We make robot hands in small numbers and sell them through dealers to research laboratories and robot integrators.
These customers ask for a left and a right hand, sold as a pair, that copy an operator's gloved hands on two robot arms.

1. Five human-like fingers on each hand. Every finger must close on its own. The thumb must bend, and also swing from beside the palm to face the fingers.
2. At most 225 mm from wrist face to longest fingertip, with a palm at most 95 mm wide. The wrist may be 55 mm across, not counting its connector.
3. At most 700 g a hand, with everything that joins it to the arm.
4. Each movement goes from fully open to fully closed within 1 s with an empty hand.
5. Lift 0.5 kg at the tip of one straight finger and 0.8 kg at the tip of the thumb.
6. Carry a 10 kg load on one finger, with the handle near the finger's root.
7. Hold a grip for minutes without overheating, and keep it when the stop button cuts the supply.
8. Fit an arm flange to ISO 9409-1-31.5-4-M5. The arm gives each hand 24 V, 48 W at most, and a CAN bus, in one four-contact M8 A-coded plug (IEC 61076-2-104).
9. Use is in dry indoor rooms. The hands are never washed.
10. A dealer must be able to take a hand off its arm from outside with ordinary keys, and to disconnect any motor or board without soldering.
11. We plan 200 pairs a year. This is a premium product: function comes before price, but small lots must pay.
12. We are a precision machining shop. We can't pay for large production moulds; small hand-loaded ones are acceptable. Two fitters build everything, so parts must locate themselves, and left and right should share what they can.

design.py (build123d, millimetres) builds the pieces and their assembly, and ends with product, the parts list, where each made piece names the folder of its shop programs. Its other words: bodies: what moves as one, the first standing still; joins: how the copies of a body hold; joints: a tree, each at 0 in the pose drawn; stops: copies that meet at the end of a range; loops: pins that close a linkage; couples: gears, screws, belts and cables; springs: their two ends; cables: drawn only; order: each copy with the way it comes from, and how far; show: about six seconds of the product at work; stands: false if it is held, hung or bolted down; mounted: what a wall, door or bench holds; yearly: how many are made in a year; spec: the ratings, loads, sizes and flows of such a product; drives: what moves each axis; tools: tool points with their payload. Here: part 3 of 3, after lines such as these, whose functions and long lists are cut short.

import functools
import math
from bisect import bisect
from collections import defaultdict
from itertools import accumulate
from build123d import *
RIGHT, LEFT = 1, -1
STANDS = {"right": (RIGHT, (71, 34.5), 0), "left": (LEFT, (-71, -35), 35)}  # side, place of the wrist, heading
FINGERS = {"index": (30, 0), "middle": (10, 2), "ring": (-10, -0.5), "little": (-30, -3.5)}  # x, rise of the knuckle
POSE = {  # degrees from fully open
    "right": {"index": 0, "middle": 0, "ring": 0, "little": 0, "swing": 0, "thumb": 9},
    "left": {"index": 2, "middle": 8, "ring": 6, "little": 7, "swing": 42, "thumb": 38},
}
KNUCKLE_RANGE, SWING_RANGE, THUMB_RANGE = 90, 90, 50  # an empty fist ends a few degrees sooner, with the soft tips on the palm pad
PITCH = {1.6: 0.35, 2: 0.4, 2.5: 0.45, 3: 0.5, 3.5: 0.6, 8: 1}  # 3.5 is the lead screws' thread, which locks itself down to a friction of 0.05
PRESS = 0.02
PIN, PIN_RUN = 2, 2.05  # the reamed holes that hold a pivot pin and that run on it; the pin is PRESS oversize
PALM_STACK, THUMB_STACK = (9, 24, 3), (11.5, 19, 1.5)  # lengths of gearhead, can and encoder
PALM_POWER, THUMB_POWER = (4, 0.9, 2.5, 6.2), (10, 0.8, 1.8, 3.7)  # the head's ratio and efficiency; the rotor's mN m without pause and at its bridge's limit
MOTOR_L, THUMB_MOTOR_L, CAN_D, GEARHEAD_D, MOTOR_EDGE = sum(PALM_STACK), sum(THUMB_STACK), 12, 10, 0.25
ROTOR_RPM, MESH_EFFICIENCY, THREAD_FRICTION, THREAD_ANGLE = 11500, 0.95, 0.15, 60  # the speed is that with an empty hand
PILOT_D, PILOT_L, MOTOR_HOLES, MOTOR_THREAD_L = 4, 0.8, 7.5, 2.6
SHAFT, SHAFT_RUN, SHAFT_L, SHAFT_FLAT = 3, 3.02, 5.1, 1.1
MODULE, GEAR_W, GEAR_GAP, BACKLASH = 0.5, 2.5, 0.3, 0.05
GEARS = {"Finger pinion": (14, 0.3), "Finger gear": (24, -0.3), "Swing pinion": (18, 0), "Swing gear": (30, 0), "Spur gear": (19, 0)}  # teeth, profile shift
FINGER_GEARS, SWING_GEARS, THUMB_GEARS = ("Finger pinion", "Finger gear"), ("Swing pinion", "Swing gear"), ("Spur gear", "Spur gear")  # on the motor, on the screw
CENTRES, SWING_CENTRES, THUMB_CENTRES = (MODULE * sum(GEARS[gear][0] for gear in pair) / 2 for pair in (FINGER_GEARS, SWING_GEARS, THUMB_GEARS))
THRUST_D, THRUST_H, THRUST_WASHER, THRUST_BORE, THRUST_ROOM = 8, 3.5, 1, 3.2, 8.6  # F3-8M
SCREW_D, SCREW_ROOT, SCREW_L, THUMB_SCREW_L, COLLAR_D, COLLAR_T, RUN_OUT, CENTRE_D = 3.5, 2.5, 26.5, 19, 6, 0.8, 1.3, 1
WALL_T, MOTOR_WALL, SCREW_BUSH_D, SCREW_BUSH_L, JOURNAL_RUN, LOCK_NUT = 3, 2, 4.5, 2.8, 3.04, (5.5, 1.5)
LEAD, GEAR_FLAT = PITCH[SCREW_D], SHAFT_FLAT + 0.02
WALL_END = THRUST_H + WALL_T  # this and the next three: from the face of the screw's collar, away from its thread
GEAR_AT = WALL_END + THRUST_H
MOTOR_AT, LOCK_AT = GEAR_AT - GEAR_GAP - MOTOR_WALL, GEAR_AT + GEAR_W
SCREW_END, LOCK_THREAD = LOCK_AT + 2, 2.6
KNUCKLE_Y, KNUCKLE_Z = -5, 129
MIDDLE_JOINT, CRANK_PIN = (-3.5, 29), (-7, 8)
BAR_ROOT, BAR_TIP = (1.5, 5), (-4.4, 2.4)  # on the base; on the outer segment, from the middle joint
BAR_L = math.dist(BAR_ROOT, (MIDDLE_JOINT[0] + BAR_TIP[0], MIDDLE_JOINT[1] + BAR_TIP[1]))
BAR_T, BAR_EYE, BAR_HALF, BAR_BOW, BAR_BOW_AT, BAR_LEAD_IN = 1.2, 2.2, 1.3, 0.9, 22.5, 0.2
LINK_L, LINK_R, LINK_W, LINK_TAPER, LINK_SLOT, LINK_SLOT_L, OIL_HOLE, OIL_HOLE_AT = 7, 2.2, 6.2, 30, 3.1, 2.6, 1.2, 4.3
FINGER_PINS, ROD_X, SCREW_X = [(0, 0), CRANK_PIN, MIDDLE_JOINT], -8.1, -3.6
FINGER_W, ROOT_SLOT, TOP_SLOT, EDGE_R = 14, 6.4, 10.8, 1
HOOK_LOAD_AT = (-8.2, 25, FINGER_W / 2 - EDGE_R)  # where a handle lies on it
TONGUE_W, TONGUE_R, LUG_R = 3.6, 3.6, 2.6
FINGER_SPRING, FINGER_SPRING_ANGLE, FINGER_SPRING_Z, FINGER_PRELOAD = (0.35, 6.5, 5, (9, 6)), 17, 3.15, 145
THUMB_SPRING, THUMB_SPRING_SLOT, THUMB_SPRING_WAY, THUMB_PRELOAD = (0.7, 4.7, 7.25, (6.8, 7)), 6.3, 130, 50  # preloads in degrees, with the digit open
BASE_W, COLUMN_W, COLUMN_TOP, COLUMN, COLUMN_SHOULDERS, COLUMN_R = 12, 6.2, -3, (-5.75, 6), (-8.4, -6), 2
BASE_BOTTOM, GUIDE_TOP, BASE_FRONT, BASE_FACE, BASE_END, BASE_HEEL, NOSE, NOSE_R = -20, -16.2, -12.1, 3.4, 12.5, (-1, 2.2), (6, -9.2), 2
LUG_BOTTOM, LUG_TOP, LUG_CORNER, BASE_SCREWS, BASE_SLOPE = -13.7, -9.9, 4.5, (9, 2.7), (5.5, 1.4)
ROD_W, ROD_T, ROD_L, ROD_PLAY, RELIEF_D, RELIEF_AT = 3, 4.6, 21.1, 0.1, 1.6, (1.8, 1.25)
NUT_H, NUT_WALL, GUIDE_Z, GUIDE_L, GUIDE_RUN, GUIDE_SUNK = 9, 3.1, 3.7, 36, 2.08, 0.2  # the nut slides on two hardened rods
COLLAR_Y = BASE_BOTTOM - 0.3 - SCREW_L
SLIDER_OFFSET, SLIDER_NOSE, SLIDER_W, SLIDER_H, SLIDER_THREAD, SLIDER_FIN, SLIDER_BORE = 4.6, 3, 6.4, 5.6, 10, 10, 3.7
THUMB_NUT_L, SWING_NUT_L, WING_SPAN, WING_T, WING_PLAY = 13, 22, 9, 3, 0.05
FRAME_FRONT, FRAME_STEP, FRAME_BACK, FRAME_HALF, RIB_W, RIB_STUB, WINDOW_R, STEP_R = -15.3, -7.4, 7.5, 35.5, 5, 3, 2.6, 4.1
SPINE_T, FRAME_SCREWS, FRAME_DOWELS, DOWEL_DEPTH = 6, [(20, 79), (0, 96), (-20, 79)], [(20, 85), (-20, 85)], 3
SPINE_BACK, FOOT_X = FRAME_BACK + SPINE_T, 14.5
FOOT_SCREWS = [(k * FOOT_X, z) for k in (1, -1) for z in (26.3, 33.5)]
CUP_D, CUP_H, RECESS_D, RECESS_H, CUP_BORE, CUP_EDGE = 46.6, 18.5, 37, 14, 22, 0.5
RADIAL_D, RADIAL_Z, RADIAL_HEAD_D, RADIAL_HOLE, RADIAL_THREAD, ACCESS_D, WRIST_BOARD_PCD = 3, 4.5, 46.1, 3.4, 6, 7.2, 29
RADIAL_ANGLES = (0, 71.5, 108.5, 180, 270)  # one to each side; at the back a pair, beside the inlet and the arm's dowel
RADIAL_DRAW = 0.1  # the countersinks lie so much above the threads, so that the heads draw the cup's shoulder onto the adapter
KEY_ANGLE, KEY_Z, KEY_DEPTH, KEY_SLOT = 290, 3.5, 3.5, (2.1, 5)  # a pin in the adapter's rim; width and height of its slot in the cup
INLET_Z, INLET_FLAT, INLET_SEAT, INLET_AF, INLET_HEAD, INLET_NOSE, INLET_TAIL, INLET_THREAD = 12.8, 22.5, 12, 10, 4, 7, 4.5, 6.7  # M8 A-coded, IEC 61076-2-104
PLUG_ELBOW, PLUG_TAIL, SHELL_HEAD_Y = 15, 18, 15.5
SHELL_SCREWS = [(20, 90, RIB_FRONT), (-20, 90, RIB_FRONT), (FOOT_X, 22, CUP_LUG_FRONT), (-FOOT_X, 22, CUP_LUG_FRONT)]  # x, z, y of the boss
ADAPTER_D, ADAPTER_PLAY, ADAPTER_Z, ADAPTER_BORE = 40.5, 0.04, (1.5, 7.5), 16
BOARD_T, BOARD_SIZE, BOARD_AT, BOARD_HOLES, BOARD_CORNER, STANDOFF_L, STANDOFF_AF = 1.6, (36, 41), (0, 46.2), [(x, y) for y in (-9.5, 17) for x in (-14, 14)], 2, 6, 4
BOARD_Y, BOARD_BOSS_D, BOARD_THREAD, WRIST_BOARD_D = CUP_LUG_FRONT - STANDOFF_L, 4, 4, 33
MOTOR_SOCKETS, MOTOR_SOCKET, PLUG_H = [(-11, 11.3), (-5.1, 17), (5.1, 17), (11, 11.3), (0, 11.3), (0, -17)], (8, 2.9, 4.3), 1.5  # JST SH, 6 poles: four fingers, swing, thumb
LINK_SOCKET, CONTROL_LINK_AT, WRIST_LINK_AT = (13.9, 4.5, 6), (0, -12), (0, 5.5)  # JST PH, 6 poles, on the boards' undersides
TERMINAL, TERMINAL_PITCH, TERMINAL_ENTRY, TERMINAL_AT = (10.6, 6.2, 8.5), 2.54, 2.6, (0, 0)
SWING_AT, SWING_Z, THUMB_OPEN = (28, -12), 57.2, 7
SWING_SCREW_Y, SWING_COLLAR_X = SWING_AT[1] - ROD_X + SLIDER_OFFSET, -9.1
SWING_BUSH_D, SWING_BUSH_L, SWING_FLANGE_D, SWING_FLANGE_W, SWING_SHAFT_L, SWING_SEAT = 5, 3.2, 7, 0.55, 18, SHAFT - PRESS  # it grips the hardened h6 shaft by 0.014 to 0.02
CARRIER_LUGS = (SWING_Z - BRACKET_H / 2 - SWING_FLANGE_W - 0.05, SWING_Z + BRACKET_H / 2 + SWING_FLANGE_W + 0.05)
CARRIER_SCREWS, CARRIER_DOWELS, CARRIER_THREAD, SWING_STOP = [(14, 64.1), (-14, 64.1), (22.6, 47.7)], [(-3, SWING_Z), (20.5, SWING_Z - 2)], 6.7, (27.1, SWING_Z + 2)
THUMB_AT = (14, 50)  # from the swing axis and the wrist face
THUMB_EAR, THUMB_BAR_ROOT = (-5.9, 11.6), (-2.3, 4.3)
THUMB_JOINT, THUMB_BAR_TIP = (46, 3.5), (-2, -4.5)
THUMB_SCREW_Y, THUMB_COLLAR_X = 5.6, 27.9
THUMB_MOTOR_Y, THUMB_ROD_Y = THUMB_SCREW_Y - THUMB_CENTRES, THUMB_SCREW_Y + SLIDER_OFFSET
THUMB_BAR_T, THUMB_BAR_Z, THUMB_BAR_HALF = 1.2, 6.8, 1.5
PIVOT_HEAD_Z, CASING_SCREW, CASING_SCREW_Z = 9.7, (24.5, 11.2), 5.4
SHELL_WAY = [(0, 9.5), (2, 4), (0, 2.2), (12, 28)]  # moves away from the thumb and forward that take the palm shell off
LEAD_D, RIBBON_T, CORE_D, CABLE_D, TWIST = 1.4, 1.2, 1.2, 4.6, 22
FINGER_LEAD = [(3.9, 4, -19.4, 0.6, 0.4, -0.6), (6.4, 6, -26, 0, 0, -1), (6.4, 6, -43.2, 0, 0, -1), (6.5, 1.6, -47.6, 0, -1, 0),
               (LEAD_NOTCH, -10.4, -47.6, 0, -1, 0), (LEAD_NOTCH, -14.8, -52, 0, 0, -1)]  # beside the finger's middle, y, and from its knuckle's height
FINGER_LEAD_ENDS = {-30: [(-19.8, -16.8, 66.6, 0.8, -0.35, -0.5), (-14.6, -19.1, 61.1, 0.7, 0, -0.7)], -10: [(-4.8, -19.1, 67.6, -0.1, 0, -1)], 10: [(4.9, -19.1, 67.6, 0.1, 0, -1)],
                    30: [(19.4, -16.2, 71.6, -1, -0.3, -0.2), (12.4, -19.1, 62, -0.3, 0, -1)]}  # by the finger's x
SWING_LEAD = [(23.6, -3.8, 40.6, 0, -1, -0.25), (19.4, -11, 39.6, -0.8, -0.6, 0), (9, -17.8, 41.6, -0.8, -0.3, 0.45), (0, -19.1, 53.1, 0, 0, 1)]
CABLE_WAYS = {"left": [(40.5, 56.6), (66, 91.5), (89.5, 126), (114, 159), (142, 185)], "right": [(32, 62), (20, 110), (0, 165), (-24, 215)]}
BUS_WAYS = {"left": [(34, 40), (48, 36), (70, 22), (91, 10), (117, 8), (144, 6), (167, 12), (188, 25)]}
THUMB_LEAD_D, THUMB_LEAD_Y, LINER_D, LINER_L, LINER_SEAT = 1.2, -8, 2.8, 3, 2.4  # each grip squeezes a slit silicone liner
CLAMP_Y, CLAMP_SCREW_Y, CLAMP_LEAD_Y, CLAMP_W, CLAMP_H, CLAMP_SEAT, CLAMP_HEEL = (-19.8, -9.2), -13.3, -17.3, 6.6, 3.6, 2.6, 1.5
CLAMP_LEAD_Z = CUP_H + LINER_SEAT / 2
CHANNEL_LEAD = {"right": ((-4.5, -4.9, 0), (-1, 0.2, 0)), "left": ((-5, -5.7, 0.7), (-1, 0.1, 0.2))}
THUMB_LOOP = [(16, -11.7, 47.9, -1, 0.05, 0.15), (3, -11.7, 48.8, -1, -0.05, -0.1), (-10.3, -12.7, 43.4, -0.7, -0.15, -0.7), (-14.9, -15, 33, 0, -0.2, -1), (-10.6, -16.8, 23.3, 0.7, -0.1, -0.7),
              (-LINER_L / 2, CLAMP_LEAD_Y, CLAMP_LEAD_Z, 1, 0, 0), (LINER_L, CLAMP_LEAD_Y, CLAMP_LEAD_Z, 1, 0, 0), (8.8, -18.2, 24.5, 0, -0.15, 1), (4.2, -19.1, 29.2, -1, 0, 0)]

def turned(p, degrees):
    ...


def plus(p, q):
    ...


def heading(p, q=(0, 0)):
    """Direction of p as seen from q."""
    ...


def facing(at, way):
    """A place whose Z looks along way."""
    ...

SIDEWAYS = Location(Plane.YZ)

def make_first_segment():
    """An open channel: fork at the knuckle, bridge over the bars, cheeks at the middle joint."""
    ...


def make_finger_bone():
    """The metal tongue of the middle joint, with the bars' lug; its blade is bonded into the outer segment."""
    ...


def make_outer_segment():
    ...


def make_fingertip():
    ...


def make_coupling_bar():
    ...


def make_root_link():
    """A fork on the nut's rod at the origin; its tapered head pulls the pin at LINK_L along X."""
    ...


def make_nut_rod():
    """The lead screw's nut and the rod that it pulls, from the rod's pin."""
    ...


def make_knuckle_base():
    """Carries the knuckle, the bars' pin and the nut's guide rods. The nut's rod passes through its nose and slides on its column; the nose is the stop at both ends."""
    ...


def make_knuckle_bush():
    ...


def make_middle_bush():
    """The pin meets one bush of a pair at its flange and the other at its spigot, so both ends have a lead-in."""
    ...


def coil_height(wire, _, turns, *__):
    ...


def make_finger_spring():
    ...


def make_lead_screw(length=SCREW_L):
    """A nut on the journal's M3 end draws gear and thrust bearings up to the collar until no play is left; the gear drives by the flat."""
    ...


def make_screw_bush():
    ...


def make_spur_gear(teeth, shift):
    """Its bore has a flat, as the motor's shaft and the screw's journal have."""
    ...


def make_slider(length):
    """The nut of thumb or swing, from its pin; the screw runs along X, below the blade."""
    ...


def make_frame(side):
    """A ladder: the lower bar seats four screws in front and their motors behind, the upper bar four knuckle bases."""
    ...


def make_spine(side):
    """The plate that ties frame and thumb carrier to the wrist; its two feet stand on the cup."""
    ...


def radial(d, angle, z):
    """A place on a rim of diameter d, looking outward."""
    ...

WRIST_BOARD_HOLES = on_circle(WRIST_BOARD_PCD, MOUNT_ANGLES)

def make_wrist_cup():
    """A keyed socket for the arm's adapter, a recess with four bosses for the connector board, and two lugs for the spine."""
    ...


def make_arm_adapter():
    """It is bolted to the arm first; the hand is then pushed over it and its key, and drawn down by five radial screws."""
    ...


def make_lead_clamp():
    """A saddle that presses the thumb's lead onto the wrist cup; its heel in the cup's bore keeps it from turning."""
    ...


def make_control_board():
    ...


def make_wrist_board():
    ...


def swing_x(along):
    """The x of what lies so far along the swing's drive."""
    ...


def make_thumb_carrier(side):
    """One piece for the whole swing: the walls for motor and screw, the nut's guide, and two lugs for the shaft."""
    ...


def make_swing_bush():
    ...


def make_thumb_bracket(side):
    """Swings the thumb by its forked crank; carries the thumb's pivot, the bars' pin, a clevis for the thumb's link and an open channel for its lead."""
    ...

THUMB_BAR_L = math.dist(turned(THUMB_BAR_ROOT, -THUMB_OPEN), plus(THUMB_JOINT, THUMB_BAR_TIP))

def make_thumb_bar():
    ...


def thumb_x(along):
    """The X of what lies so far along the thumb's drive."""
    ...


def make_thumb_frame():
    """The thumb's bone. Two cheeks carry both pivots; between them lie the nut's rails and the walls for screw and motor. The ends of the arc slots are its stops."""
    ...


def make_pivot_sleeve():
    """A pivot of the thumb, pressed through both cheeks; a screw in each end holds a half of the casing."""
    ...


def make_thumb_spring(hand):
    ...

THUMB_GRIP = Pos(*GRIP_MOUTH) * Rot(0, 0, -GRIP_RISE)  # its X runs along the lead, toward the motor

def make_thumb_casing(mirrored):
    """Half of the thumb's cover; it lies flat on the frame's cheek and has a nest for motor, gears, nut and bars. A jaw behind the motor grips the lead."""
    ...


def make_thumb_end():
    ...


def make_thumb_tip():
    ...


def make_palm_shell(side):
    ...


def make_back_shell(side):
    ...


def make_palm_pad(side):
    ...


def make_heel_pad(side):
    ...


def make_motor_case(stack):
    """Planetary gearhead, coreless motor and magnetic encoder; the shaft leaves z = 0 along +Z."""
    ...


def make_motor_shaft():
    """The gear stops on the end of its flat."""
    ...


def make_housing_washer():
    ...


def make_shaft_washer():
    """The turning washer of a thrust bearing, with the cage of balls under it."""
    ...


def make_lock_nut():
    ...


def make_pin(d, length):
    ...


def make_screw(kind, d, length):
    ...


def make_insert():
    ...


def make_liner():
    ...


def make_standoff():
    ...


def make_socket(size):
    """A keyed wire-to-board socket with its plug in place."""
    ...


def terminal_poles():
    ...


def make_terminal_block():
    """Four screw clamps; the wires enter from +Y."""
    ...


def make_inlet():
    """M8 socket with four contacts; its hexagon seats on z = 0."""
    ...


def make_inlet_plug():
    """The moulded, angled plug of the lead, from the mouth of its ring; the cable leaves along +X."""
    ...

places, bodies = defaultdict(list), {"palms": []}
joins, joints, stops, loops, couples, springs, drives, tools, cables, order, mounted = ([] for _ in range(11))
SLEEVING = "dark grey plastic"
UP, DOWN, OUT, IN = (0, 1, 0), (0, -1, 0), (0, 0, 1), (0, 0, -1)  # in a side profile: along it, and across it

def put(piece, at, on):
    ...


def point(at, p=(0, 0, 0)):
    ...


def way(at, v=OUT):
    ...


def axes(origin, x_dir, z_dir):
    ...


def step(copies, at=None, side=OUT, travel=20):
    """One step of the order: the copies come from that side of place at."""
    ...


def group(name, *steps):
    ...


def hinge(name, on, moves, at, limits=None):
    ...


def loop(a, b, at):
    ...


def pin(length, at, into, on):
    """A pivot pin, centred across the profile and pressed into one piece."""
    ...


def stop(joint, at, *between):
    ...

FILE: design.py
def spring(piece, sizes, at, wound, first, second):
    """A torsion spring that lies on the first body and presses on the second."""
    (wire_d, coil, turns, legs), name = sizes, put(piece, at, first)
    tips = point(at, (coil / 2, -legs[0], wire_d / 2)), point(at * Rot(0, 0, 360 * turns + wound), (coil / 2, legs[1], coil_height(*sizes) - wire_d / 2))
    springs.append({"copy": name, "from": [first, tips[0]], "to": [second, tips[1]]})
    return name


def screw_drive(name, on, seat, nut, at, travel, motor, gears, screw="Lead screw"):
    """A screw whose collar's face lies at place at, with its thread along Z and its motor toward X. Gives the motor, the screw, the inner thrust bearing,
    the step that fits the bush, and those that follow the screw."""
    n_nut, n_screw, n_motor, back = name + " nut", name + " screw", name + " motor", at * Rot(180, 0, 0)
    driving, driven = (GEARS[gear][0] for gear in gears)
    face = back * Pos(MODULE * (driving + driven) / 2, 0, MOTOR_AT)
    shaft = face * Rot(0, 0, 180 / driving * (driving % 2 == 0))
    spindle, bush = put(screw, at, n_screw), put("Screw bush", back * Pos(0, 0, THRUST_H + (WALL_T - SCREW_BUSH_L) / 2), on)
    inner, outer = ([put("Thrust bearing housing washer", wall, on), put("Thrust bearing shaft washer", wall, n_screw)] for wall in (at * Pos(0, 0, -THRUST_H), back * Pos(0, 0, WALL_END)))
    wheel, pinion = put(gears[1], back * Pos(0, 0, GEAR_AT), n_screw), put(gears[0], shaft * Pos(0, 0, GEAR_AT - MOTOR_AT), n_motor)
    unit = [put(motor, face, on), put(motor + " shaft", shaft, n_motor)]
    screws = [put("Motor screw", face * Pos(0, k * MOTOR_HOLES / 2, MOTOR_WALL), on) for k in (-1, 1)]
    joins.extend([[bush, seat, "press"], [pinion, unit[1], "glue"]])  # the flat carries the torque; retaining compound keeps the gear on

    joints.append({"name": n_nut, "type": "slide", "on": on, "moves": n_nut, "at": point(at), "axis": way(at), "range": [round(v, 2) for v in travel]})
    hinge(n_screw, on, n_screw, at)
    hinge(n_motor, on, n_motor, face)
    couples.append({"follows": n_screw, "drive": n_nut, "ratio": -360 / LEAD, "between": [spindle, nut]})
    couples.append({"follows": n_motor, "drive": n_screw, "ratio": driven / driving, "between": [pinion, wheel]})
    after = [step(copies, back, travel=10) for copies in (screws, outer, wheel, put("Lock nut", back * Pos(0, 0, LOCK_AT), n_screw), pinion)]
    return unit, spindle, inner, step(bush, back, travel=8), [step(unit, at, (1, 0, 0), 14), *after]

def rating(power, gears, degrees_a_mm, lever, guide_loss, spring_torque=0):
    """What a drive gives at its joint: N m where it is weakest, and its mean speed."""
    (head, efficiency, *torques), (driving, driven) = power, (GEARS[gear][0] for gear in gears)
    ratio, flank = head * driven / driving, (SCREW_D - LEAD / 2) / 2
    helix, friction = math.atan(LEAD / (2 * math.pi * flank)), math.atan(THREAD_FRICTION / math.cos(math.radians(THREAD_ANGLE / 2)))
    pulls = [torque * ratio * efficiency * MESH_EFFICIENCY / (flank * math.tan(helix + friction)) for torque in torques]
    rated, peak = (math.floor((pull * (1 - guide_loss) * lever - spring_torque) / 10) / 100 for pull in pulls)
    return {"rated": rated, "peak": peak, "speed": math.floor(ROTOR_RPM / 60 / ratio * LEAD * degrees_a_mm)}


def wire(d, finish, *stations):
    """A cable through (body, place, point, direction)."""
    cables.append({"d": d, "finish": finish, "through": [[on, point(at, p), way(at, Vector(v).normalized())] for on, at, p, v in stations]})


def laid(spots, z):
    return [(*p, z, b[0] - a[0], b[1] - a[1], 0) for a, p, b in zip(spots[:1] + spots, spots, spots[1:] + spots[-1:])]


def twisted(spots, phase):
    path, r = Edge.make_spline([(*p, 1.2 * CORE_D) for p in spots]), 0.6 * CORE_D
    count, out = round(4 * path.length / TWIST), []
    for k in range(count + 1):
        along, (c, s) = path % (k / count), turned((1, 0), phase + 90 * k)
        aside, up = along.cross(Vector(0, 0, 1)), Vector(0, 0, 1)
        out.append((*(path @ (k / count) + r * (c * aside + s * up)), *(along + 2 * math.pi * r / TWIST * (c * up - s * aside))))
    return out


def solved(f, low, high):
    for _ in range(50):
        mid = (low + high) / 2
        low, high = (mid, high) if (f(mid) > 0) == (f(low) > 0) else (low, mid)
    return mid


def finger_linkage(knuckle):
    """Height of the rod's pin and bend of the middle joint at that angle of the knuckle."""
    crank = turned(CRANK_PIN, knuckle)
    bend = solved(lambda a: math.dist(turned(plus(MIDDLE_JOINT, turned(BAR_TIP, a)), knuckle), BAR_ROOT) - BAR_L, knuckle - 10, knuckle + 20)
    return crank[1] - math.sqrt(LINK_L ** 2 - (crank[0] - ROD_X) ** 2), bend


def thumb_linkage(flexion):
    """Place of the nut's pin along the thumb and bend of the outer joint."""
    ear, root = (turned(p, -THUMB_OPEN - flexion) for p in (THUMB_EAR, THUMB_BAR_ROOT))
    bend = solved(lambda a: math.dist(plus(THUMB_JOINT, turned(THUMB_BAR_TIP, a)), root) - THUMB_BAR_L, flexion - 15, flexion + 20)
    return ear[0] + math.sqrt(LINK_L ** 2 - (ear[1] - THUMB_ROD_Y) ** 2), bend


def build_finger(name, base, angle, frame):
    """One finger module with its drive; gives the steps that set it into the frame."""
    (rod, bend), opened, closed = finger_linkage(angle), finger_linkage(0), finger_linkage(KNUCKLE_RANGE)
    first = base * Rot(0, 0, angle)
    outer = first * Pos(*MIDDLE_JOINT) * Rot(0, 0, bend)
    link = base * Pos(ROD_X, rod) * Rot(0, 0, heading(turned(CRANK_PIN, angle), (ROD_X, rod)))
    bar = base * Pos(*BAR_ROOT) * Rot(0, 0, heading(turned(plus(MIDDLE_JOINT, turned(BAR_TIP, bend)), angle), BAR_ROOT))
    n_first, n_outer, n_bars, n_link, n_nut, knuckle = (f"{name} {part}" for part in ("first", "outer", "bars", "link", "nut", "knuckle"))

    knuckle_base, segment, end = put("Knuckle base", base, "palms"), put("First segment", first, n_first), put("Outer segment", outer, n_outer)
    bone, tip, sleeve = put("Finger bone", outer, n_outer), put("Fingertip", outer, n_outer), put("Knuckle bush", base * Pos(0, 0, COLUMN_W / 2) * Rot(180, 0, 0), "palms")
    bushes = [put("Middle bush", outer * facing((0, 0, k * TONGUE_W / 2), (0, 0, k)), n_outer) for k in (1, -1)]
    bars = [put("Coupling bar", bar * Pos(0, 0, k * (TONGUE_W / 2 + 0.1 + BAR_T / 2) - BAR_T / 2), n_bars) for k in (1, -1)]
    coil = first * Pos(*MIDDLE_JOINT) * Rot(0, 0, FINGER_SPRING_ANGLE + bend / 2)
    coils = [spring("Finger spring", FINGER_SPRING, coil * Pos(0, 0, z), 0, n_first, n_outer) for z in (FINGER_SPRING_Z, -FINGER_SPRING_Z - coil_height(*FINGER_SPRING))]
    fork, nut = put("Root link", link, n_link), put("Nut rod", base * Pos(ROD_X, rod), n_nut)
    guides = [pin(GUIDE_L, base * facing((ROD_X, GUIDE_TOP - GUIDE_SUNK - GUIDE_L / 2, k * GUIDE_Z), UP), knuckle_base, "palms") for k in (-1, 1)]
    joins.extend([[tip, end, "overmould"], [bone, end, "glue"], [sleeve, knuckle_base, "press"], *([bush, bone, "press"] for bush in bushes)])

    hinge(knuckle, "palms", n_first, base, (-angle, KNUCKLE_RANGE - angle))
    hinge(name + " middle joint", n_first, n_outer, outer, (-bend, closed[1] - bend))
    hinge(n_bars, "palms", n_bars, bar)
    hinge(n_link, n_nut, n_link, link)
    unit, spindle, thrust, before, after = screw_drive(name, "palms", frame, nut, base * axes((SCREW_X, COLLAR_Y, 0), (1, 0, 0), UP), (closed[0] - rod, opened[0] - rod), "Palm motor", FINGER_GEARS)
    loop(n_bars, n_outer, outer * Pos(*BAR_TIP))
    loop(n_link, n_first, first * Pos(*CRANK_PIN))
    stop(knuckle, -angle, nut, knuckle_base)
    stop(knuckle, KNUCKLE_RANGE - angle, fork, knuckle_base)
    drives.append({"joint": knuckle, "by": unit, **rating(PALM_POWER, FINGER_GEARS, KNUCKLE_RANGE / (opened[0] - closed[0]), lever=8.3, guide_loss=0.11, spring_torque=8)})  # weakest when open
    tools.append({"on": tip, "at": point(outer, (-11, 33, 0)), "payload_kg": 0.5})

    far = group(n_outer, step(end), step(tip, outer, UP, 20), step(bone, outer, DOWN, 16), step(bushes[0], outer, OUT, 4), step(bushes[1], outer, IN, 4), step(coils[0], outer, OUT, 4), step(coils[1], outer, IN, 4))
    module = group(name, step(knuckle_base), step(sleeve, base, OUT, 8), step(pin(6, bar, knuckle_base, "palms"), base, OUT, 8), step(guides, base, DOWN, 6), step(nut, base, DOWN, 58),
                   step(spindle, base, DOWN, 14), step(thrust, base, DOWN, 16), step(fork, base, UP, 8), step(pin(8, link, fork, n_link), base, OUT, 10), step(bars[0], base, OUT, 4), step(bars[1], base, IN, 4),
                   step(segment, bar * Rot(0, 0, -3), (1, 0, 0), 45), step([pin(FINGER_W, first * Pos(*p), segment, n_first) for p in ((0, 0), CRANK_PIN)], base, OUT, 18),
                   step(far, first, UP, 16), step(pin(8, outer * Pos(*BAR_TIP), bone, n_outer), base, OUT, 14), step(pin(FINGER_W, outer, segment, n_first), base, OUT, 18))
    screws = [put("Sunk screw M2x8", base * facing((BASE_SCREWS[0], LUG_TOP, k * BASE_SCREWS[1]), UP), "palms") for k in (-1, 1)]
    return [before, {"put": [module], "path": [way(base, (0, 13, 0)), way(base, (-40, 0, 0))]}, step(screws, base, UP, 10), *after]


def build_thumb(name, bracket_at, hand, bracket, on):
    """The thumb, built onto its bracket; gives the steps."""
    angle = POSE[hand]["thumb"]
    (rod, bend), opened, closed, incline = thumb_linkage(angle), thumb_linkage(0), thumb_linkage(THUMB_RANGE), THUMB_OPEN + angle
    root = bracket_at * Rot(0, 0, incline)
    outer = root * Pos(*THUMB_JOINT) * Rot(0, 0, bend)
    link = root * Pos(rod, THUMB_ROD_Y) * Rot(0, 0, heading(turned(THUMB_EAR, -incline), (rod, THUMB_ROD_Y)))
    bar = bracket_at * Pos(*THUMB_BAR_ROOT) * Rot(0, 0, heading(turned(plus(THUMB_JOINT, turned(THUMB_BAR_TIP, bend)), incline), THUMB_BAR_ROOT))
    n_body, n_end, n_bars, n_link, n_nut, joint = (f"{name} {part}" for part in ("body", "end", "bars", "link", "nut", "base"))
    back, ahead = (-1, 0, 0), (1, 0, 0)

    frame, halves = put("Thumb frame", root, n_body), [put("Thumb casing A", root, n_body), put("Thumb casing B", root, n_body)]
    end, tip = put("Thumb end", outer, n_end), put("Thumb tip", outer, n_end)
    fork, nut = put("Thumb link", link, n_link), put("Thumb nut", root * Pos(rod, THUMB_ROD_Y), n_nut)
    bars = [put("Thumb bar", bar * Pos(0, 0, k * (THUMB_BAR_Z + THUMB_BAR_T / 2) - THUMB_BAR_T / 2), n_bars) for k in (1, -1)]
    sleeves = [put("Pivot sleeve", root * Pos(*p), n_body) for p in ((0, 0), THUMB_JOINT)]
    screws = [[put("Sunk screw M2x6", root * facing((*p, k * PIVOT_HEAD_Z), (0, 0, k)), n_body) for p in ((0, 0), THUMB_JOINT)] for k in (1, -1)]
    coil = spring(hand.capitalize() + " thumb spring", THUMB_SPRING, root * Pos(*THUMB_JOINT, -coil_height(*THUMB_SPRING) / 2) * Rot(0, 0, 180), bend, n_body, n_end)
    root_pin, cross_pin = pin(16, bar, bracket, on), pin(16, outer * Pos(*THUMB_BAR_TIP), bars[0], n_bars)  # the second is fast in both bars; the nylon end turns on it
    liner = put("Lead liner", root * THUMB_GRIP * SIDEWAYS, n_body)
    joins.extend([[tip, end, "overmould"], [liner, halves[1], "clamp"], [cross_pin, bars[1], "press"], *([sleeve, frame, "press"] for sleeve in sleeves)])

    hinge(joint, on, n_body, root, (-angle, THUMB_RANGE - angle))
    hinge(name + " outer joint", n_body, n_end, outer, (-bend, closed[1] - bend))
    hinge(n_bars, on, n_bars, bar)
    hinge(n_link, n_nut, n_link, link)
    unit, spindle, thrust, before, after = screw_drive(name, n_body, frame, nut, root * axes((THUMB_COLLAR_X, THUMB_SCREW_Y, 0), DOWN, back), (rod - closed[0], rod - opened[0]), "Thumb motor", THUMB_GEARS, "Thumb screw")
    loop(n_bars, n_end, outer * Pos(*THUMB_BAR_TIP))
    loop(n_link, on, bracket_at * Pos(*THUMB_EAR))
    for limit in (0, THUMB_RANGE):
        stop(joint, limit - angle, frame, root_pin)
    drives.append({"joint": joint, "by": unit, **rating(THUMB_POWER, THUMB_GEARS, THUMB_RANGE / (closed[0] - opened[0]), lever=10.9, guide_loss=0.08, spring_torque=19)})  # weakest when open
    tools.append({"on": tip, "at": point(outer, (16, 3, 0)), "payload_kg": 0.8})

    drive = group(name + " drive", step(frame), before, step(thrust, root, UP, 10), step(spindle, root, back, 45), *after,
                  step(nut, root, back, 30), step(fork, link, ahead, 8), step(pin(6, link, fork, n_link), root, OUT, 12))
    last = group(n_end, step(end), step(tip, outer, ahead, 20), step(coil, outer, (*turned((1, 0), THUMB_SPRING_WAY), 0), 12))
    steps = [step(drive, root, ahead, 20), step([sleeves[0], root_pin, pin(10, bracket_at * Pos(*THUMB_EAR), bracket, on)], root, OUT, 17),
             step(bars[0], root, OUT, 4), step(bars[1], root, IN, 4), step(last, bar, ahead, 14), step(sleeves[1], root, OUT, 18), step(cross_pin, root, OUT, 22),
             step(halves[1], root, IN, 14), step(liner, root, OUT, 14), step(halves[0], root, OUT, 14), step(screws[0], root, OUT, 8), step(screws[1], root, IN, 8),
             step(put("Casing screw", root * Pos(*CASING_SCREW, CASING_SCREW_Z), n_body), root, OUT, 12)]
    return steps, root, n_body


def build_swing(name, hand, side, carrier):
    """The thumb on its carrier, with the drive that swings it; gives the group, the places of thumb and bracket, and their bodies."""
    angle, swing, n_bracket = POSE[name]["swing"], name + " thumb swing", name + " bracket"
    n_nut, n_link, thumbward, top = swing + " nut", swing + " link", (side, 0, 0), (0, 0, 1)
    post = hand * Pos(side * SWING_AT[0], SWING_AT[1])
    bracket_at = post * Rot(0, 0, 90 - side * (90 + angle)) * Pos(THUMB_AT[0], 0, THUMB_AT[1]) * Location(Plane.XZ)
    crank = post * axes((0, 0, SWING_Z), (0, -1, 0), (0, 0, side))  # as a finger's side profile, which opens as the thumb swings in
    rod, opened, opposed = (finger_linkage(SWING_RANGE - a)[0] for a in (angle, 0, SWING_RANGE))
    crank_pin = turned(CRANK_PIN, SWING_RANGE - angle)
    link = crank * Pos(ROD_X, rod) * Rot(0, 0, heading(crank_pin, (ROD_X, rod)))

    bracket, fork = put(name.capitalize() + " thumb bracket", bracket_at, n_bracket), put("Root link", link, n_link)
    nut, shaft = put("Swing nut", crank * Pos(ROD_X, rod) * Rot(0, 0, -90), n_nut), put("Swing shaft", post * Pos(0, 0, SWING_Z - SWING_SHAFT_L / 2), n_bracket)
    bushes = [put("Swing bush", post * facing((0, 0, z), (0, 0, k)), "palms") for z, k in zip(CARRIER_LUGS, (1, -1))]
    stop_pin = pin(6, hand * facing((side * SWING_STOP[0], FRAME_BACK - 3, SWING_STOP[1]), UP), carrier, "palms")
    joins.extend([[shaft, bracket, "press"], *([bush, carrier, "press"] for bush in bushes)])

    hinge(swing, "palms", n_bracket, post * facing((0, 0, THUMB_AT[1]), (0, 0, -side)), (-angle, SWING_RANGE - angle))
    hinge(n_link, n_nut, n_link, link)
    collar = hand * axes((side * SWING_COLLAR_X, SWING_SCREW_Y, SWING_Z), (0, 0, -1), thumbward)
    unit, spindle, thrust, before, after = screw_drive(swing, "palms", carrier, nut, collar, (opened - rod, opposed - rod), "Palm motor", SWING_GEARS)
    loop(n_link, n_bracket, crank * Pos(*crank_pin))
    stop(swing, -angle, bracket, carrier)
    stop(swing, SWING_RANGE - angle, nut, stop_pin)
    drives.append({"joint": swing, "by": unit, **rating(PALM_POWER, SWING_GEARS, SWING_RANGE / (opposed - opened), lever=8.4, guide_loss=0.13)})  # weakest at 70 degrees

    thumb_steps, thumb, n_thumb = build_thumb(name + " thumb", bracket_at, name, bracket, n_bracket)
    linked = group(n_nut, step(nut), step(fork, link, (1, 0, 0), 8), step(pin(6, link, fork, n_link), hand, top, 10))
    digit = group(name + " thumb", step(bracket), *thumb_steps, step(linked, bracket_at, (-1, 0, 0), 12), step(pin(10, crank * Pos(*crank_pin), bracket, n_bracket), hand, top, 12))
    unit_group = group(swing, step(carrier), step(bushes[0], hand, top, 5), step(bushes[1], hand, (0, 0, -1), 5), before, step(thrust, hand, DOWN, 12),
                       step(spindle, hand, thumbward, 58), *after, step(digit, hand, thumbward, 42), step(shaft, hand, top, 22), step(stop_pin, hand, UP, 8))
    return unit_group, (thumb, bracket_at), (n_thumb, n_bracket)


def build_hand(name, side, place, turn):
    hand, own, pose = Pos(*place) * Rot(0, 0, turn), name.capitalize(), POSE[name]
    at = lambda x, y, z: hand * Pos(side * x, y, z)
    from_back = lambda x, y, z: at(x, y, z) * facing((0, 0, 0), (0, 1, 0))
    back, front, top, thumbward = (0, 1, 0), (0, -1, 0), (0, 0, 1), (side, 0, 0)
    adapter, cup, spine, frame, carrier = (put(piece, hand, "palms") for piece in ("Arm adapter", "Wrist cup", own + " spine", own + " frame", own + " thumb carrier"))
    mounted.append(adapter)

    fitting = [build_finger(f"{name} {finger}", at(x, KNUCKLE_Y, KNUCKLE_Z + rise) * SIDEWAYS, pose[finger], frame) for finger, (x, rise) in FINGERS.items()]
    fingers = group(name + " fingers", step(frame), *(s for steps in fitting for s in steps))
    swinging, (thumb, bracket_at), (n_thumb, n_bracket) = build_swing(name, hand, side, carrier)
    dowels = [pin(8, from_back(x, FRAME_BACK - DOWEL_DEPTH + 4, z), spine, "palms") for x, z in FRAME_DOWELS + CARRIER_DOWELS]

    # Boards: the control board looks toward the palm, the wrist board down
    panel = at(BOARD_AT[0], BOARD_Y, BOARD_AT[1]) * Location(Plane.XZ)
    disc = hand * Pos(0, 0, RECESS_H) * Rot(0, 180, 0)
    control, wrist = put("Control board", panel, "palms"), put("Wrist board", disc, "palms")
    sockets = [put("Motor socket", panel * Pos(*p, BOARD_T), "palms") for p in MOTOR_SOCKETS]
    feed_at, outlet_at, terminal_at = panel * Pos(*CONTROL_LINK_AT) * Rot(0, 180, 0), disc * Pos(*WRIST_LINK_AT) * Rot(0, 180, 0), disc * Pos(*TERMINAL_AT, BOARD_T)
    feed, outlet, terminal = put("Supply socket", feed_at, "palms"), put("Supply socket", outlet_at, "palms"), put("Terminal block", terminal_at, "palms")
    joins.extend([*([s, control, "solder"] for s in (*sockets, feed)), *([s, wrist, "solder"] for s in (outlet, terminal))])
    control_group = group(name + " control board", step(control), step(sockets, panel, OUT, 5), step(feed, panel, IN, 5))
    wrist_group = group(name + " wrist board", step(wrist), step(terminal, disc, OUT, 5), step(outlet, disc, IN, 5))
    inlet, key = hand * axes((0, INLET_FLAT, INLET_Z), thumbward, back), hand * radial(ADAPTER_D - 2 * KEY_DEPTH + 6, KEY_ANGLE, KEY_Z)
    adapter_group = group(name + " adapter", step(adapter), step(pin(6, key, adapter, "palms"), key, travel=6))

    clamp, liner = put("Lead clamp", hand, "palms"), put("Lead liner", hand * Pos(-LINER_L / 2, CLAMP_LEAD_Y, CLAMP_LEAD_Z) * SIDEWAYS, "palms")
    joins.append([liner, clamp, "clamp"])

    # Shells
    palm, cover = put(own + " palm shell", hand, "palms"), put(own + " back shell", hand, "palms")
    pads = [put(f"{own} {pad} pad", hand, "palms") for pad in ("palm", "heel")]
    inserts = [put("Insert", from_back(x, end, z), "palms") for x, z, end in SHELL_SCREWS]
    joins.extend([*([pad, palm, "glue"] for pad in pads), *([insert, palm, "press"] for insert in inserts)])  # the inserts are knurled and melted in
    palm_group = group(name + " palm shell", step(palm), step(inserts, hand, back, 6), step(pads, hand, front, 6))

    sunk_screws = lambda size, spots: step([put("Sunk screw " + size, from_back(x, SPINE_BACK, z), "palms") for x, z in spots], hand, back, 12)
    order.extend([
        step(cup, hand, top), step(spine, hand, back), sunk_screws("M3x12", FOOT_SCREWS), step(dowels, hand, back, 12),
        step(swinging, hand, front, 30), sunk_screws("M2.5x12", CARRIER_SCREWS), step(fingers, hand, front, 30), sunk_screws("M2.5x12", FRAME_SCREWS),
        step(liner, hand, top, 6), step(clamp, hand, top, 6), step(put("Pan screw M2x6", at(0, CLAMP_SCREW_Y, CUP_H + CLAMP_SEAT), "palms"), hand, top, 8),
        step([put("Standoff", panel * Pos(*p, -STANDOFF_L), "palms") for p in BOARD_HOLES[:2]], hand, front, 25), step(control_group, hand, front),
        step([put("Pan screw M2x4", panel * Pos(*p, BOARD_T), "palms") for p in BOARD_HOLES], hand, front, 8),
        step(wrist_group, disc, travel=25), step([put("Pan screw M2x4", disc * Pos(*p, BOARD_T), "palms") for p in WRIST_BOARD_HOLES], disc, travel=20),
        step(put("Inlet", inlet, "palms"), hand, back, 10), {"put": [palm_group], "path": [way(hand, (-side * x, -y, 0)) for x, y in SHELL_WAY]}, step(cover, hand, back, 30),
        step([put("Sunk screw M2x20", from_back(x, SHELL_HEAD_Y, z), "palms") for x, z, _ in SHELL_SCREWS], hand, back, 28), step(adapter_group, disc, travel=10),
        *[step(put("Sunk screw M3x8", seat, "palms"), seat, travel=10) for seat in (hand * radial(RADIAL_HEAD_D + 2 * RADIAL_DRAW - 2 * PRESS, angle, RADIAL_Z) for angle in RADIAL_ANGLES)],
        step(put("Inlet plug", inlet * Pos(0, 0, INLET_HEAD + 1), "palms"), hand, back, 10)])

    # Leads, the plugs at their sockets
    via = lambda x, y, z, dx, dy, dz: ("palms", hand, (side * x, y, z), (side * dx, dy, dz))
    plug = lambda spot: ("palms", panel, (side * spot[0], spot[1], BOARD_T + MOTOR_SOCKET[2] + PLUG_H), IN)
    for (x, rise), spot in zip(sorted(FINGERS.values()), MOTOR_SOCKETS):  # each lies in the corner between rib and spine, crosses under the nut's stroke and is pressed into its notch
        k = -math.copysign(1, x)
        wire(LEAD_D, SLEEVING, *[via(x + k * aside, y, KNUCKLE_Z + rise + z, k * dx, dy, dz) for aside, y, z, dx, dy, dz in FINGER_LEAD], *[via(*p) for p in FINGER_LEAD_ENDS[x]], plug(spot))
    wire(THUMB_LEAD_D, SLEEVING, (n_thumb, thumb, (thumb_x(MOTOR_AT) - THUMB_MOTOR_L, THUMB_LEAD_Y, 0), (-1, 0, 0)), *[(n_thumb, thumb * THUMB_GRIP, (x, 0, 0), (-1, 0, 0)) for x in (LINER_L, 0)],
         (n_bracket, bracket_at, *CHANNEL_LEAD[name]), *[via(*spot) for spot in THUMB_LOOP], plug(MOTOR_SOCKETS[5]))
    wire(LEAD_D, SLEEVING, via(swing_x(MOTOR_AT) + MOTOR_L, SWING_SCREW_Y, SWING_Z - SWING_CENTRES - 3, 1, 0, 0), *[via(*spot) for spot in SWING_LEAD], plug(MOTOR_SOCKETS[4]))
    wire(RIBBON_T, SLEEVING, *[("palms", where, (0, 0, LINK_SOCKET[2] + PLUG_H), v) for where, v in ((outlet_at, OUT), (feed_at, IN))])
    for x, colour in zip(terminal_poles(), ("red", "black", "white", "yellow")):
        wire(CORE_D, colour + " plastic", ("palms", hand, (-x / 2, INLET_FLAT - INLET_TAIL, INLET_Z), front), ("palms", terminal_at, (x, TERMINAL[1] / 2, TERMINAL_ENTRY), front))
    tail = via(PLUG_TAIL, INLET_FLAT + INLET_HEAD + 1 + PLUG_ELBOW, INLET_Z, 1, 0, 0)
    wire(CABLE_D, "black rubber", tail, *[via(*spot) for spot in laid(CABLE_WAYS[name], CABLE_D / 2)])
    for phase, colour in zip((0, 120, 240), ("yellow", "black", "orange")) if name in BUS_WAYS else ():
        wire(CORE_D, colour + " plastic", tail, *[via(*spot) for spot in twisted(BUS_WAYS[name], phase)])


for hand_name, stand in STANDS.items():
    build_hand(hand_name, *stand)


def grasp(**angles):
    """Joint values that bring both hands to these angles from open."""
    names = {**{finger: finger + " knuckle" for finger in FINGERS}, "swing": "thumb swing", "thumb": "thumb base"}
    return {f"{hand} {names[axis]}": angle - POSE[hand][axis] for hand in STANDS for axis, angle in angles.items()}


if __name__ == "__main__":
    def copies(piece, shape):
        return [at * shape for at in places[piece]]

    motor_shaft = make_motor_shaft()
    assembly = Compound(children=[
        *copies("First segment", make_first_segment()),  # First segment
        *copies("Outer segment", make_outer_segment()),  # Outer segment
        *copies("Finger bone", make_finger_bone()),  # Finger bone
        *copies("Fingertip", make_fingertip()),  # Fingertip
        *copies("Coupling bar", make_coupling_bar()),  # Coupling bar
        *copies("Knuckle base", make_knuckle_base()),  # Knuckle base
        *copies("Knuckle bush", make_knuckle_bush()),  # Knuckle bush
        *copies("Middle bush", make_middle_bush()),  # Middle bush
        *copies("Root link", make_root_link()),  # Root link
        *copies("Nut rod", make_nut_rod()),  # Nut rod
        *copies("Lead screw", make_lead_screw()),  # Lead screw
        *copies("Finger pinion", make_spur_gear(*GEARS["Finger pinion"])),  # Finger pinion
        *copies("Finger gear", make_spur_gear(*GEARS["Finger gear"])),  # Finger gear
        *copies("Spur gear", make_spur_gear(*GEARS["Spur gear"])),  # Spur gear
        *copies("Swing pinion", make_spur_gear(*GEARS["Swing pinion"])),  # Swing pinion
        *copies("Swing gear", make_spur_gear(*GEARS["Swing gear"])),  # Swing gear
        *copies("Screw bush", make_screw_bush()),  # Screw bush
        *copies("Finger spring", make_finger_spring()),  # Finger spring
        *copies("Arm adapter", make_arm_adapter()),  # Arm adapter
        *copies("Wrist cup", make_wrist_cup()),  # Wrist cup
        *copies("Lead clamp", make_lead_clamp()),  # Lead clamp
        *copies("Control board", make_control_board()),  # Control board
        *copies("Wrist board", make_wrist_board()),  # Wrist board
        *copies("Swing bush", make_swing_bush()),  # Swing bush
        *copies("Swing nut", make_slider(SWING_NUT_L)),  # Swing nut
        *copies("Right thumb bracket", make_thumb_bracket(RIGHT)),  # Right thumb bracket
        *copies("Left thumb bracket", make_thumb_bracket(LEFT)),  # Left thumb bracket
        *copies("Thumb frame", make_thumb_frame()),  # Thumb frame
        *copies("Right thumb spring", make_thumb_spring("right")),  # Right thumb spring
        *copies("Left thumb spring", make_thumb_spring("left")),  # Left thumb spring
        *copies("Thumb bar", make_thumb_bar()),  # Thumb bar
        *copies("Thumb screw", make_lead_screw(THUMB_SCREW_L)),  # Thumb screw
        *copies("Thumb nut", make_slider(THUMB_NUT_L)),  # Thumb nut
        *copies("Pivot sleeve", make_pivot_sleeve()),  # Pivot sleeve
        *copies("Thumb end", make_thumb_end()),  # Thumb end
        *copies("Thumb tip", make_thumb_tip()),  # Thumb tip
        *copies("Thumb link", make_root_link()),  # Thumb link
        *copies("Terminal block", make_terminal_block()),  # Terminal block
        *copies("Thumb casing A", make_thumb_casing(False)),  # Thumb casing A
        *copies("Thumb casing B", make_thumb_casing(True)),  # Thumb casing B
        *copies("Casing screw", make_screw("ISO7045", 1.6, 10)),  # Casing screw
        *copies("Right frame", make_frame(RIGHT)),  # Right frame
        *copies("Left frame", make_frame(LEFT)),  # Left frame
        *copies("Right spine", make_spine(RIGHT)),  # Right spine
        *copies("Left spine", make_spine(LEFT)),  # Left spine
        *copies("Right thumb carrier", make_thumb_carrier(RIGHT)),  # Right thumb carrier
        *copies("Left thumb carrier", make_thumb_carrier(LEFT)),  # Left thumb carrier
        *copies("Right palm shell", make_palm_shell(RIGHT)),  # Right palm shell
        *copies("Left palm shell", make_palm_shell(LEFT)),  # Left palm shell
        *copies("Right back shell", make_back_shell(RIGHT)),  # Right back shell
        *copies("Left back shell", make_back_shell(LEFT)),  # Left back shell
        *copies("Right palm pad", make_palm_pad(RIGHT)),  # Right palm pad
        *copies("Left palm pad", make_palm_pad(LEFT)),  # Left palm pad
        *copies("Right heel pad", make_heel_pad(RIGHT)),  # Right heel pad
        *copies("Left heel pad", make_heel_pad(LEFT)),  # Left heel pad
        *copies("Palm motor", make_motor_case(PALM_STACK)),  # Palm motor
        *copies("Palm motor shaft", motor_shaft),  # Palm motor shaft
        *copies("Thumb motor", make_motor_case(THUMB_STACK)),  # Thumb motor
        *copies("Thumb motor shaft", motor_shaft),  # Thumb motor shaft
        *copies("Thrust bearing housing washer", make_housing_washer()),  # Thrust bearing housing washer
        *copies("Thrust bearing shaft washer", make_shaft_washer()),  # Thrust bearing shaft washer
        *copies("Lock nut", make_lock_nut()),  # Lock nut
        *copies("Motor screw", make_screw("ISO7046", 1.6, 4)),  # Motor screw
        *copies("Swing shaft", make_pin(SHAFT, SWING_SHAFT_L)),  # Swing shaft
        *copies("Lead liner", make_liner()),  # Lead liner

        *copies("Insert", make_insert()),  # Insert
        *copies("Standoff", make_standoff()),  # Standoff
        *copies("Motor socket", make_socket(MOTOR_SOCKET)),  # Motor socket
        *copies("Supply socket", make_socket(LINK_SOCKET)),  # Supply socket
        *copies("Inlet", make_inlet()),  # Inlet
        *copies("Inlet plug", make_inlet_plug()),  # Inlet plug
        *copies("Pan screw M2x4", make_screw("ISO7045", 2, 4)),  # Pan screw M2x4
        *copies("Pan screw M2x6", make_screw("ISO7045", 2, 6)),  # Pan screw M2x6
        *copies("Pin 2x10", make_pin(PIN + PRESS, 10)),  # Pin 2x10
        *copies("Pin 2x14", make_pin(PIN + PRESS, 14)),  # Pin 2x14
        *copies("Pin 2x16", make_pin(PIN + PRESS, 16)),  # Pin 2x16
        *copies("Pin 2x36", make_pin(PIN + PRESS, GUIDE_L)),  # Pin 2x36
        *copies("Pin 2x6", make_pin(PIN + PRESS, 6)),  # Pin 2x6
        *copies("Pin 2x8", make_pin(PIN + PRESS, 8)),  # Pin 2x8
        *copies("Sunk screw M2.5x12", make_screw("ISO10642", 2.5, 12)),  # Sunk screw M2.5x12
        *copies("Sunk screw M2x20", make_screw("ISO10642", 2, 20)),  # Sunk screw M2x20
        *copies("Sunk screw M2x6", make_screw("ISO10642", 2, 6)),  # Sunk screw M2x6
        *copies("Sunk screw M2x8", make_screw("ISO10642", 2, 8)),  # Sunk screw M2x8
        *copies("Sunk screw M3x12", make_screw("ISO10642", 3, 12)),  # Sunk screw M3x12
        *copies("Sunk screw M3x8", make_screw("ISO10642", 3, 8)),  # Sunk screw M3x8
    ])

BLACK, BRASS, STEEL, BLUE, RUBBER, NYLON = "#1b1b1e anodised", "brass", "stainless steel", "#14233f paint", "#232326 rubber", "#26262a plastic"
PALM_MOTOR = "coreless DC motor 12 x 24, 12 V, 2 W, 12000 rpm free, 2.5 mN m at 0.28 A continuous, 1 A stalled, with one-stage 4:1 planetary gearhead and magnetic encoder"
THUMB_MOTOR = "coreless DC motor 12 x 19, 12 V, 1.5 W, 12000 rpm free, 1.8 mN m at 0.2 A continuous, 0.57 A stalled, with two-stage 10:1 planetary gearhead and magnetic encoder"
SPINDLE_STEEL = "alloy steel 42CrMo4"  # bar bought quenched and tempered to 30 HRC, whose flanks bear 700 MPa; the gears' see 330. Screws, guides and gears are greased
SPRING_WIRE, STRAW = "spring steel", "#b8935a steel"  # pre-galvanised music wire EN 10270-1 DH, of 2590 MPa in the fingers and 2360 in the thumb; the springs are stress-relieved, passivated straw yellow and greased
THRUST_BEARING = "thrust ball bearing F3-8M, 3 x 8 x 3.5, static rating 590 N"


def made(folder, material, finish, **more):
    return {"folder": folder, "material": material, "finish": finish, **more}


def thread(male, d, start, end):
    return {"male": male, "d": d, "pitch": PITCH[d], "from": list(start), "to": list(end)}


def screw_threads(length):
    return [thread(True, SCREW_D, (0, 0, COLLAR_T + RUN_OUT), (0, 0, length)), thread(True, SHAFT, (0, 0, -SCREW_END), (0, 0, LOCK_THREAD - SCREW_END))]


def slider_thread(length):
    return [thread(False, SCREW_D, *((x, -SLIDER_OFFSET, 0) for x in (length - SLIDER_THREAD, length)))]


def oversize_pin(length):
    return {"bought": f"hardened and ground dowel pin, oversize, {PIN + PRESS} x {length}", "material": "steel", "finish": "steel", "grams": round(0.025 * length, 2)}


def motor_pieces(piece, name, grams):
    holes = [thread(False, 1.6, (0, k * MOTOR_HOLES / 2, 0), (0, k * MOTOR_HOLES / 2, -MOTOR_THREAD_L)) for k in (-1, 1)]
    return {piece: {"bought": name, "finish": STEEL, "grams": grams, "threads": holes}, piece + " shaft": {"bought": name, "finish": STEEL, "grams": 0.6}}


product = {
    "name": "Five-finger linkage-driven robot hands, left and right",
    "yearly": 200,
    "pieces": {
        "First segment": made("first_segment", "aluminium 7075-T6", BLACK),
        "Outer segment": made("outer_segment", "PA12", NYLON),
        "Finger bone": made("finger_bone", "aluminium 7075-T6", BLACK),
        "Fingertip": made("fingertip", "silicone", RUBBER),
        "Coupling bar": made("coupling_bar", "stainless spring steel 301", STEEL),
        "Knuckle base": made("knuckle_base", "aluminium 7075-T6", BLACK),
        "Knuckle bush": made("knuckle_bush", "brass C360", BRASS),
        "Middle bush": made("middle_bush", "brass C360", BRASS),
        "Root link": made("root_link", "brass C360", BRASS),
        "Thumb link": made("thumb_link", "stainless steel 303", STEEL),
        "Nut rod": made("nut_rod", "brass C360", BRASS, threads=[thread(False, SCREW_D, (SCREW_X - ROD_X, -ROD_L, 0), (SCREW_X - ROD_X, -ROD_L - NUT_H, 0))]),
        "Lead screw": made("lead_screw", SPINDLE_STEEL, "blackened steel", threads=screw_threads(SCREW_L)),
        "Screw bush": made("screw_bush", "brass C360", BRASS),
        **{gear: made(gear.lower().replace(" ", "_"), SPINDLE_STEEL, "blackened steel") for gear in GEARS},
        "Finger spring": made("finger_spring", SPRING_WIRE, STRAW, flexible=True),
        "Arm adapter": made("arm_adapter", "aluminium 6061-T6", "aluminium"),
        "Wrist cup": made("wrist_cup", "aluminium 6061-T6", BLACK),
        "Lead clamp": made("lead_clamp", "PA12", NYLON),
        "Control board": made("control_board", "FR4", "green plastic"),
        "Wrist board": made("wrist_board", "FR4", "green plastic"),
        "Swing bush": made("swing_bush", "brass C360", BRASS),
        "Swing nut": made("swing_nut", "brass C360", BRASS, threads=slider_thread(SWING_NUT_L)),
        "Thumb frame": made("thumb_frame", "aluminium 7075-T6", BLACK),
        "Thumb bar": made("thumb_bar", "stainless steel 304", STEEL),
        "Thumb screw": made("thumb_screw", SPINDLE_STEEL, "blackened steel", threads=screw_threads(THUMB_SCREW_L)),
        "Thumb nut": made("thumb_nut", "brass C360", BRASS, threads=slider_thread(THUMB_NUT_L)),
        **{f"{hand.capitalize()} thumb spring": made(f"{hand}_thumb_spring", SPRING_WIRE, STRAW, flexible=True) for hand in STANDS},
        "Pivot sleeve": made("pivot_sleeve", "stainless steel 303", STEEL),
        "Thumb casing A": made("thumb_casing_a", "PA12", NYLON),
        "Thumb casing B": made("thumb_casing_b", "PA12", NYLON),
        "Thumb end": made("thumb_end", "PA12", NYLON),
        "Thumb tip": made("thumb_tip", "silicone", RUBBER),
        **{f"{hand.capitalize()} {piece}": made(f"{hand}_{piece.replace(' ', '_')}", material, finish) for hand in STANDS for piece, material, finish in (
            ("frame", "aluminium 6061-T6", "aluminium"), ("spine", "aluminium 7075-T6", "aluminium"), ("thumb carrier", "aluminium 7075-T6", BLACK), ("thumb bracket", "aluminium 7075-T6", BLACK),
            ("palm shell", "PA12", BLUE), ("back shell", "PA12", BLUE), ("palm pad", "rubber NBR", RUBBER), ("heel pad", "rubber NBR", RUBBER))},
        **motor_pieces("Palm motor", PALM_MOTOR, 17.5), **motor_pieces("Thumb motor", THUMB_MOTOR, 15.5),
        "Thrust bearing housing washer": {"bought": THRUST_BEARING, "finish": STEEL, "grams": 0.3},
        "Thrust bearing shaft washer": {"bought": THRUST_BEARING, "finish": STEEL, "grams": 0.5},
        "Lock nut": {"bought": "ISO4035 M3"},
        "Motor screw": {"bought": "countersunk screw ISO 7046 M1.6 x 4", "material": "steel", "finish": "steel", "grams": 0.07, "threads": [thread(True, 1.6, (0, 0, -0.8), (0, 0, -4))]},
        **{piece: oversize_pin(int(piece.split("x")[-1])) for piece in places if piece.startswith("Pin ")},
        **{piece: {"bought": f"{standard} {piece.split()[-1]}"} for kind, standard in (("Sunk screw", "ISO10642"), ("Pan screw", "ISO7045")) for piece in places if piece.startswith(kind)},
        "Sunk screw M3x8": {"bought": "ISO10642 M3x8", "finish": "blackened steel"},  # at 1.1 N m each grips with 360 N; the hook load asks 250 N of the one on the palm's side
        "Casing screw": {"bought": "thread-forming pan head screw for plastics, 1.6 x 10", "material": "steel", "finish": "blackened steel", "grams": 0.18,
                         "threads": [{"male": True, "d": 1.6, "pitch": -0.64, "from": [0, 0, 0], "to": [0, 0, -10]}]},
        "Swing shaft": {"bought": "hardened and ground dowel pin 3 h6 x 18", "material": "steel", "finish": "steel", "grams": 1},
        "Lead liner": {"bought": "silicone sleeving 1.2 x 2.8, cut 3 long and slit, as a cable grommet", "material": "silicone", "finish": "black rubber", "grams": 0.02},
        "Insert": {"bought": "INSERT M2x4"},
        "Standoff": {"bought": "male-female hexagon standoff M2 x 6 + 3, 4 across flats, brass", "material": "brass", "finish": BRASS, "grams": 0.7,
                     "threads": [thread(True, 2, (0, 0, -0.6), (0, 0, -3)), thread(False, 2, (0, 0, STANDOFF_L), (0, 0, STANDOFF_L - BOARD_THREAD))]},
        "Motor socket": {"bought": "JST SH connector, 6 poles, 50 V 1 A, with plug", "finish": "white plastic", "grams": 0.2},
        "Supply socket": {"bought": "JST PH connector, 6 poles, 100 V 2 A, with plug", "finish": "white plastic", "grams": 0.6},
        "Terminal block": {"bought": "screw terminal block, 4 poles at 2.54, 150 V 6 A", "finish": "green plastic", "grams": 1},
        "Inlet": {"bought": "circular connector M8 A, 4 pins, screw-in, 30 V 3 A", "finish": "nickel", "grams": 5,
                  "threads": [thread(True, 8, (0, 0, 0), (0, 0, -INLET_TAIL)), thread(True, 8, (0, 0, INLET_HEAD), (0, 0, INLET_HEAD + INLET_NOSE))]},
        "Inlet plug": {"bought": "moulded cable plug M8 A, 4 contacts, angled, 30 V 3 A", "finish": "black plastic", "grams": 7, "threads": [thread(False, 8, (0, 0, 0), (0, 0, INLET_NOSE))]},
    },
    # All machine screws go in with medium thread locker, and the lock nuts with a strong one once the play is out; that is no join here
    "bodies": bodies, "joins": joins, "joints": joints, "stops": stops, "loops": loops, "couples": couples, "springs": springs, "drives": drives, "tools": tools,
    # Rails of each hand: 24 V 2 A and CAN from the arm, through the inlet to the wrist board's terminal block, fuse and clamp diode;
    # 12 V 4 A from its converter, through the ribbon to the control board; 3.3 V 0.15 A from that board's own converter.
    # Three DRV8848 bridges drive the six motors; their shunts limit each to 0.67 A, the thumb's to 0.4 A, 3.75 A in all, and are read back. The controller holds the six together to 3.4 A, keeps
    # each motor's root mean square under its continuous rating and switches a stalled motor off, since the screws lock themselves.
    # A clamp diode SMBJ13A beside the bridges takes what braking rotors return, 85 mJ from all six, and holds the 12 V under 17 V; the bridges bear 20 V.
    # The encoders take 3.3 V and go to the controller. Each axis is zeroed once, at 0.15 A against its open stop. A divider on the 12 V warns the controller
    # when the supply fails, and it stores all six counts on what the capacitors hold; the screws can't move without current, so a grip outlasts a stop.
    # Each motor has one six-core lead with a keyed plug. There are no brakes. The stop button is the arm's and cuts the 24 V.
    # The thumb's lead, the only one that moves, is finely stranded and bends on a radius of 9.5 or more, 8 of its diameters. Its two grips and the bracket's
    # channel are open from the side, so it goes in and comes out with its plug on.
    "cables": cables,
    "order": order,
    "show": [
        {"move": grasp(index=0, middle=0, ring=0, little=0, swing=0, thumb=0), "seconds": 0.8},
        {"move": grasp(index=25, middle=45, ring=65, little=80), "seconds": 0.9},
        {"move": grasp(index=80, middle=80, ring=80, thumb=40), "seconds": 0.9},
        {"move": grasp(index=0, middle=0, ring=0, little=0, thumb=0), "seconds": 0.9},
        {"move": grasp(swing=88), "seconds": 1},
        {"move": grasp(index=57, middle=25, ring=15, little=10, thumb=42), "seconds": 0.9},
        {"move": grasp(index=0, middle=0, ring=75, little=75, thumb=10), "seconds": 0.8},
        {"move": {drive["joint"]: 0 for drive in drives}, "seconds": 1},
    ],
    "stands": False, "mounted": mounted,  # in use each adapter is bolted to an arm
    "spec": {"grams": 1190, "volts": 24, "watts": 96,
             "mates": [[adapter, "PCD 31.5"] for adapter in mounted],
             "loads": [{"on": "First segment-2", "newtons": 98, "way": [0, 1, 0], "at": point(places["First segment"][1], HOOK_LOAD_AT)}]},  # the 10 kg of a hook grip, here on the straight finger
}
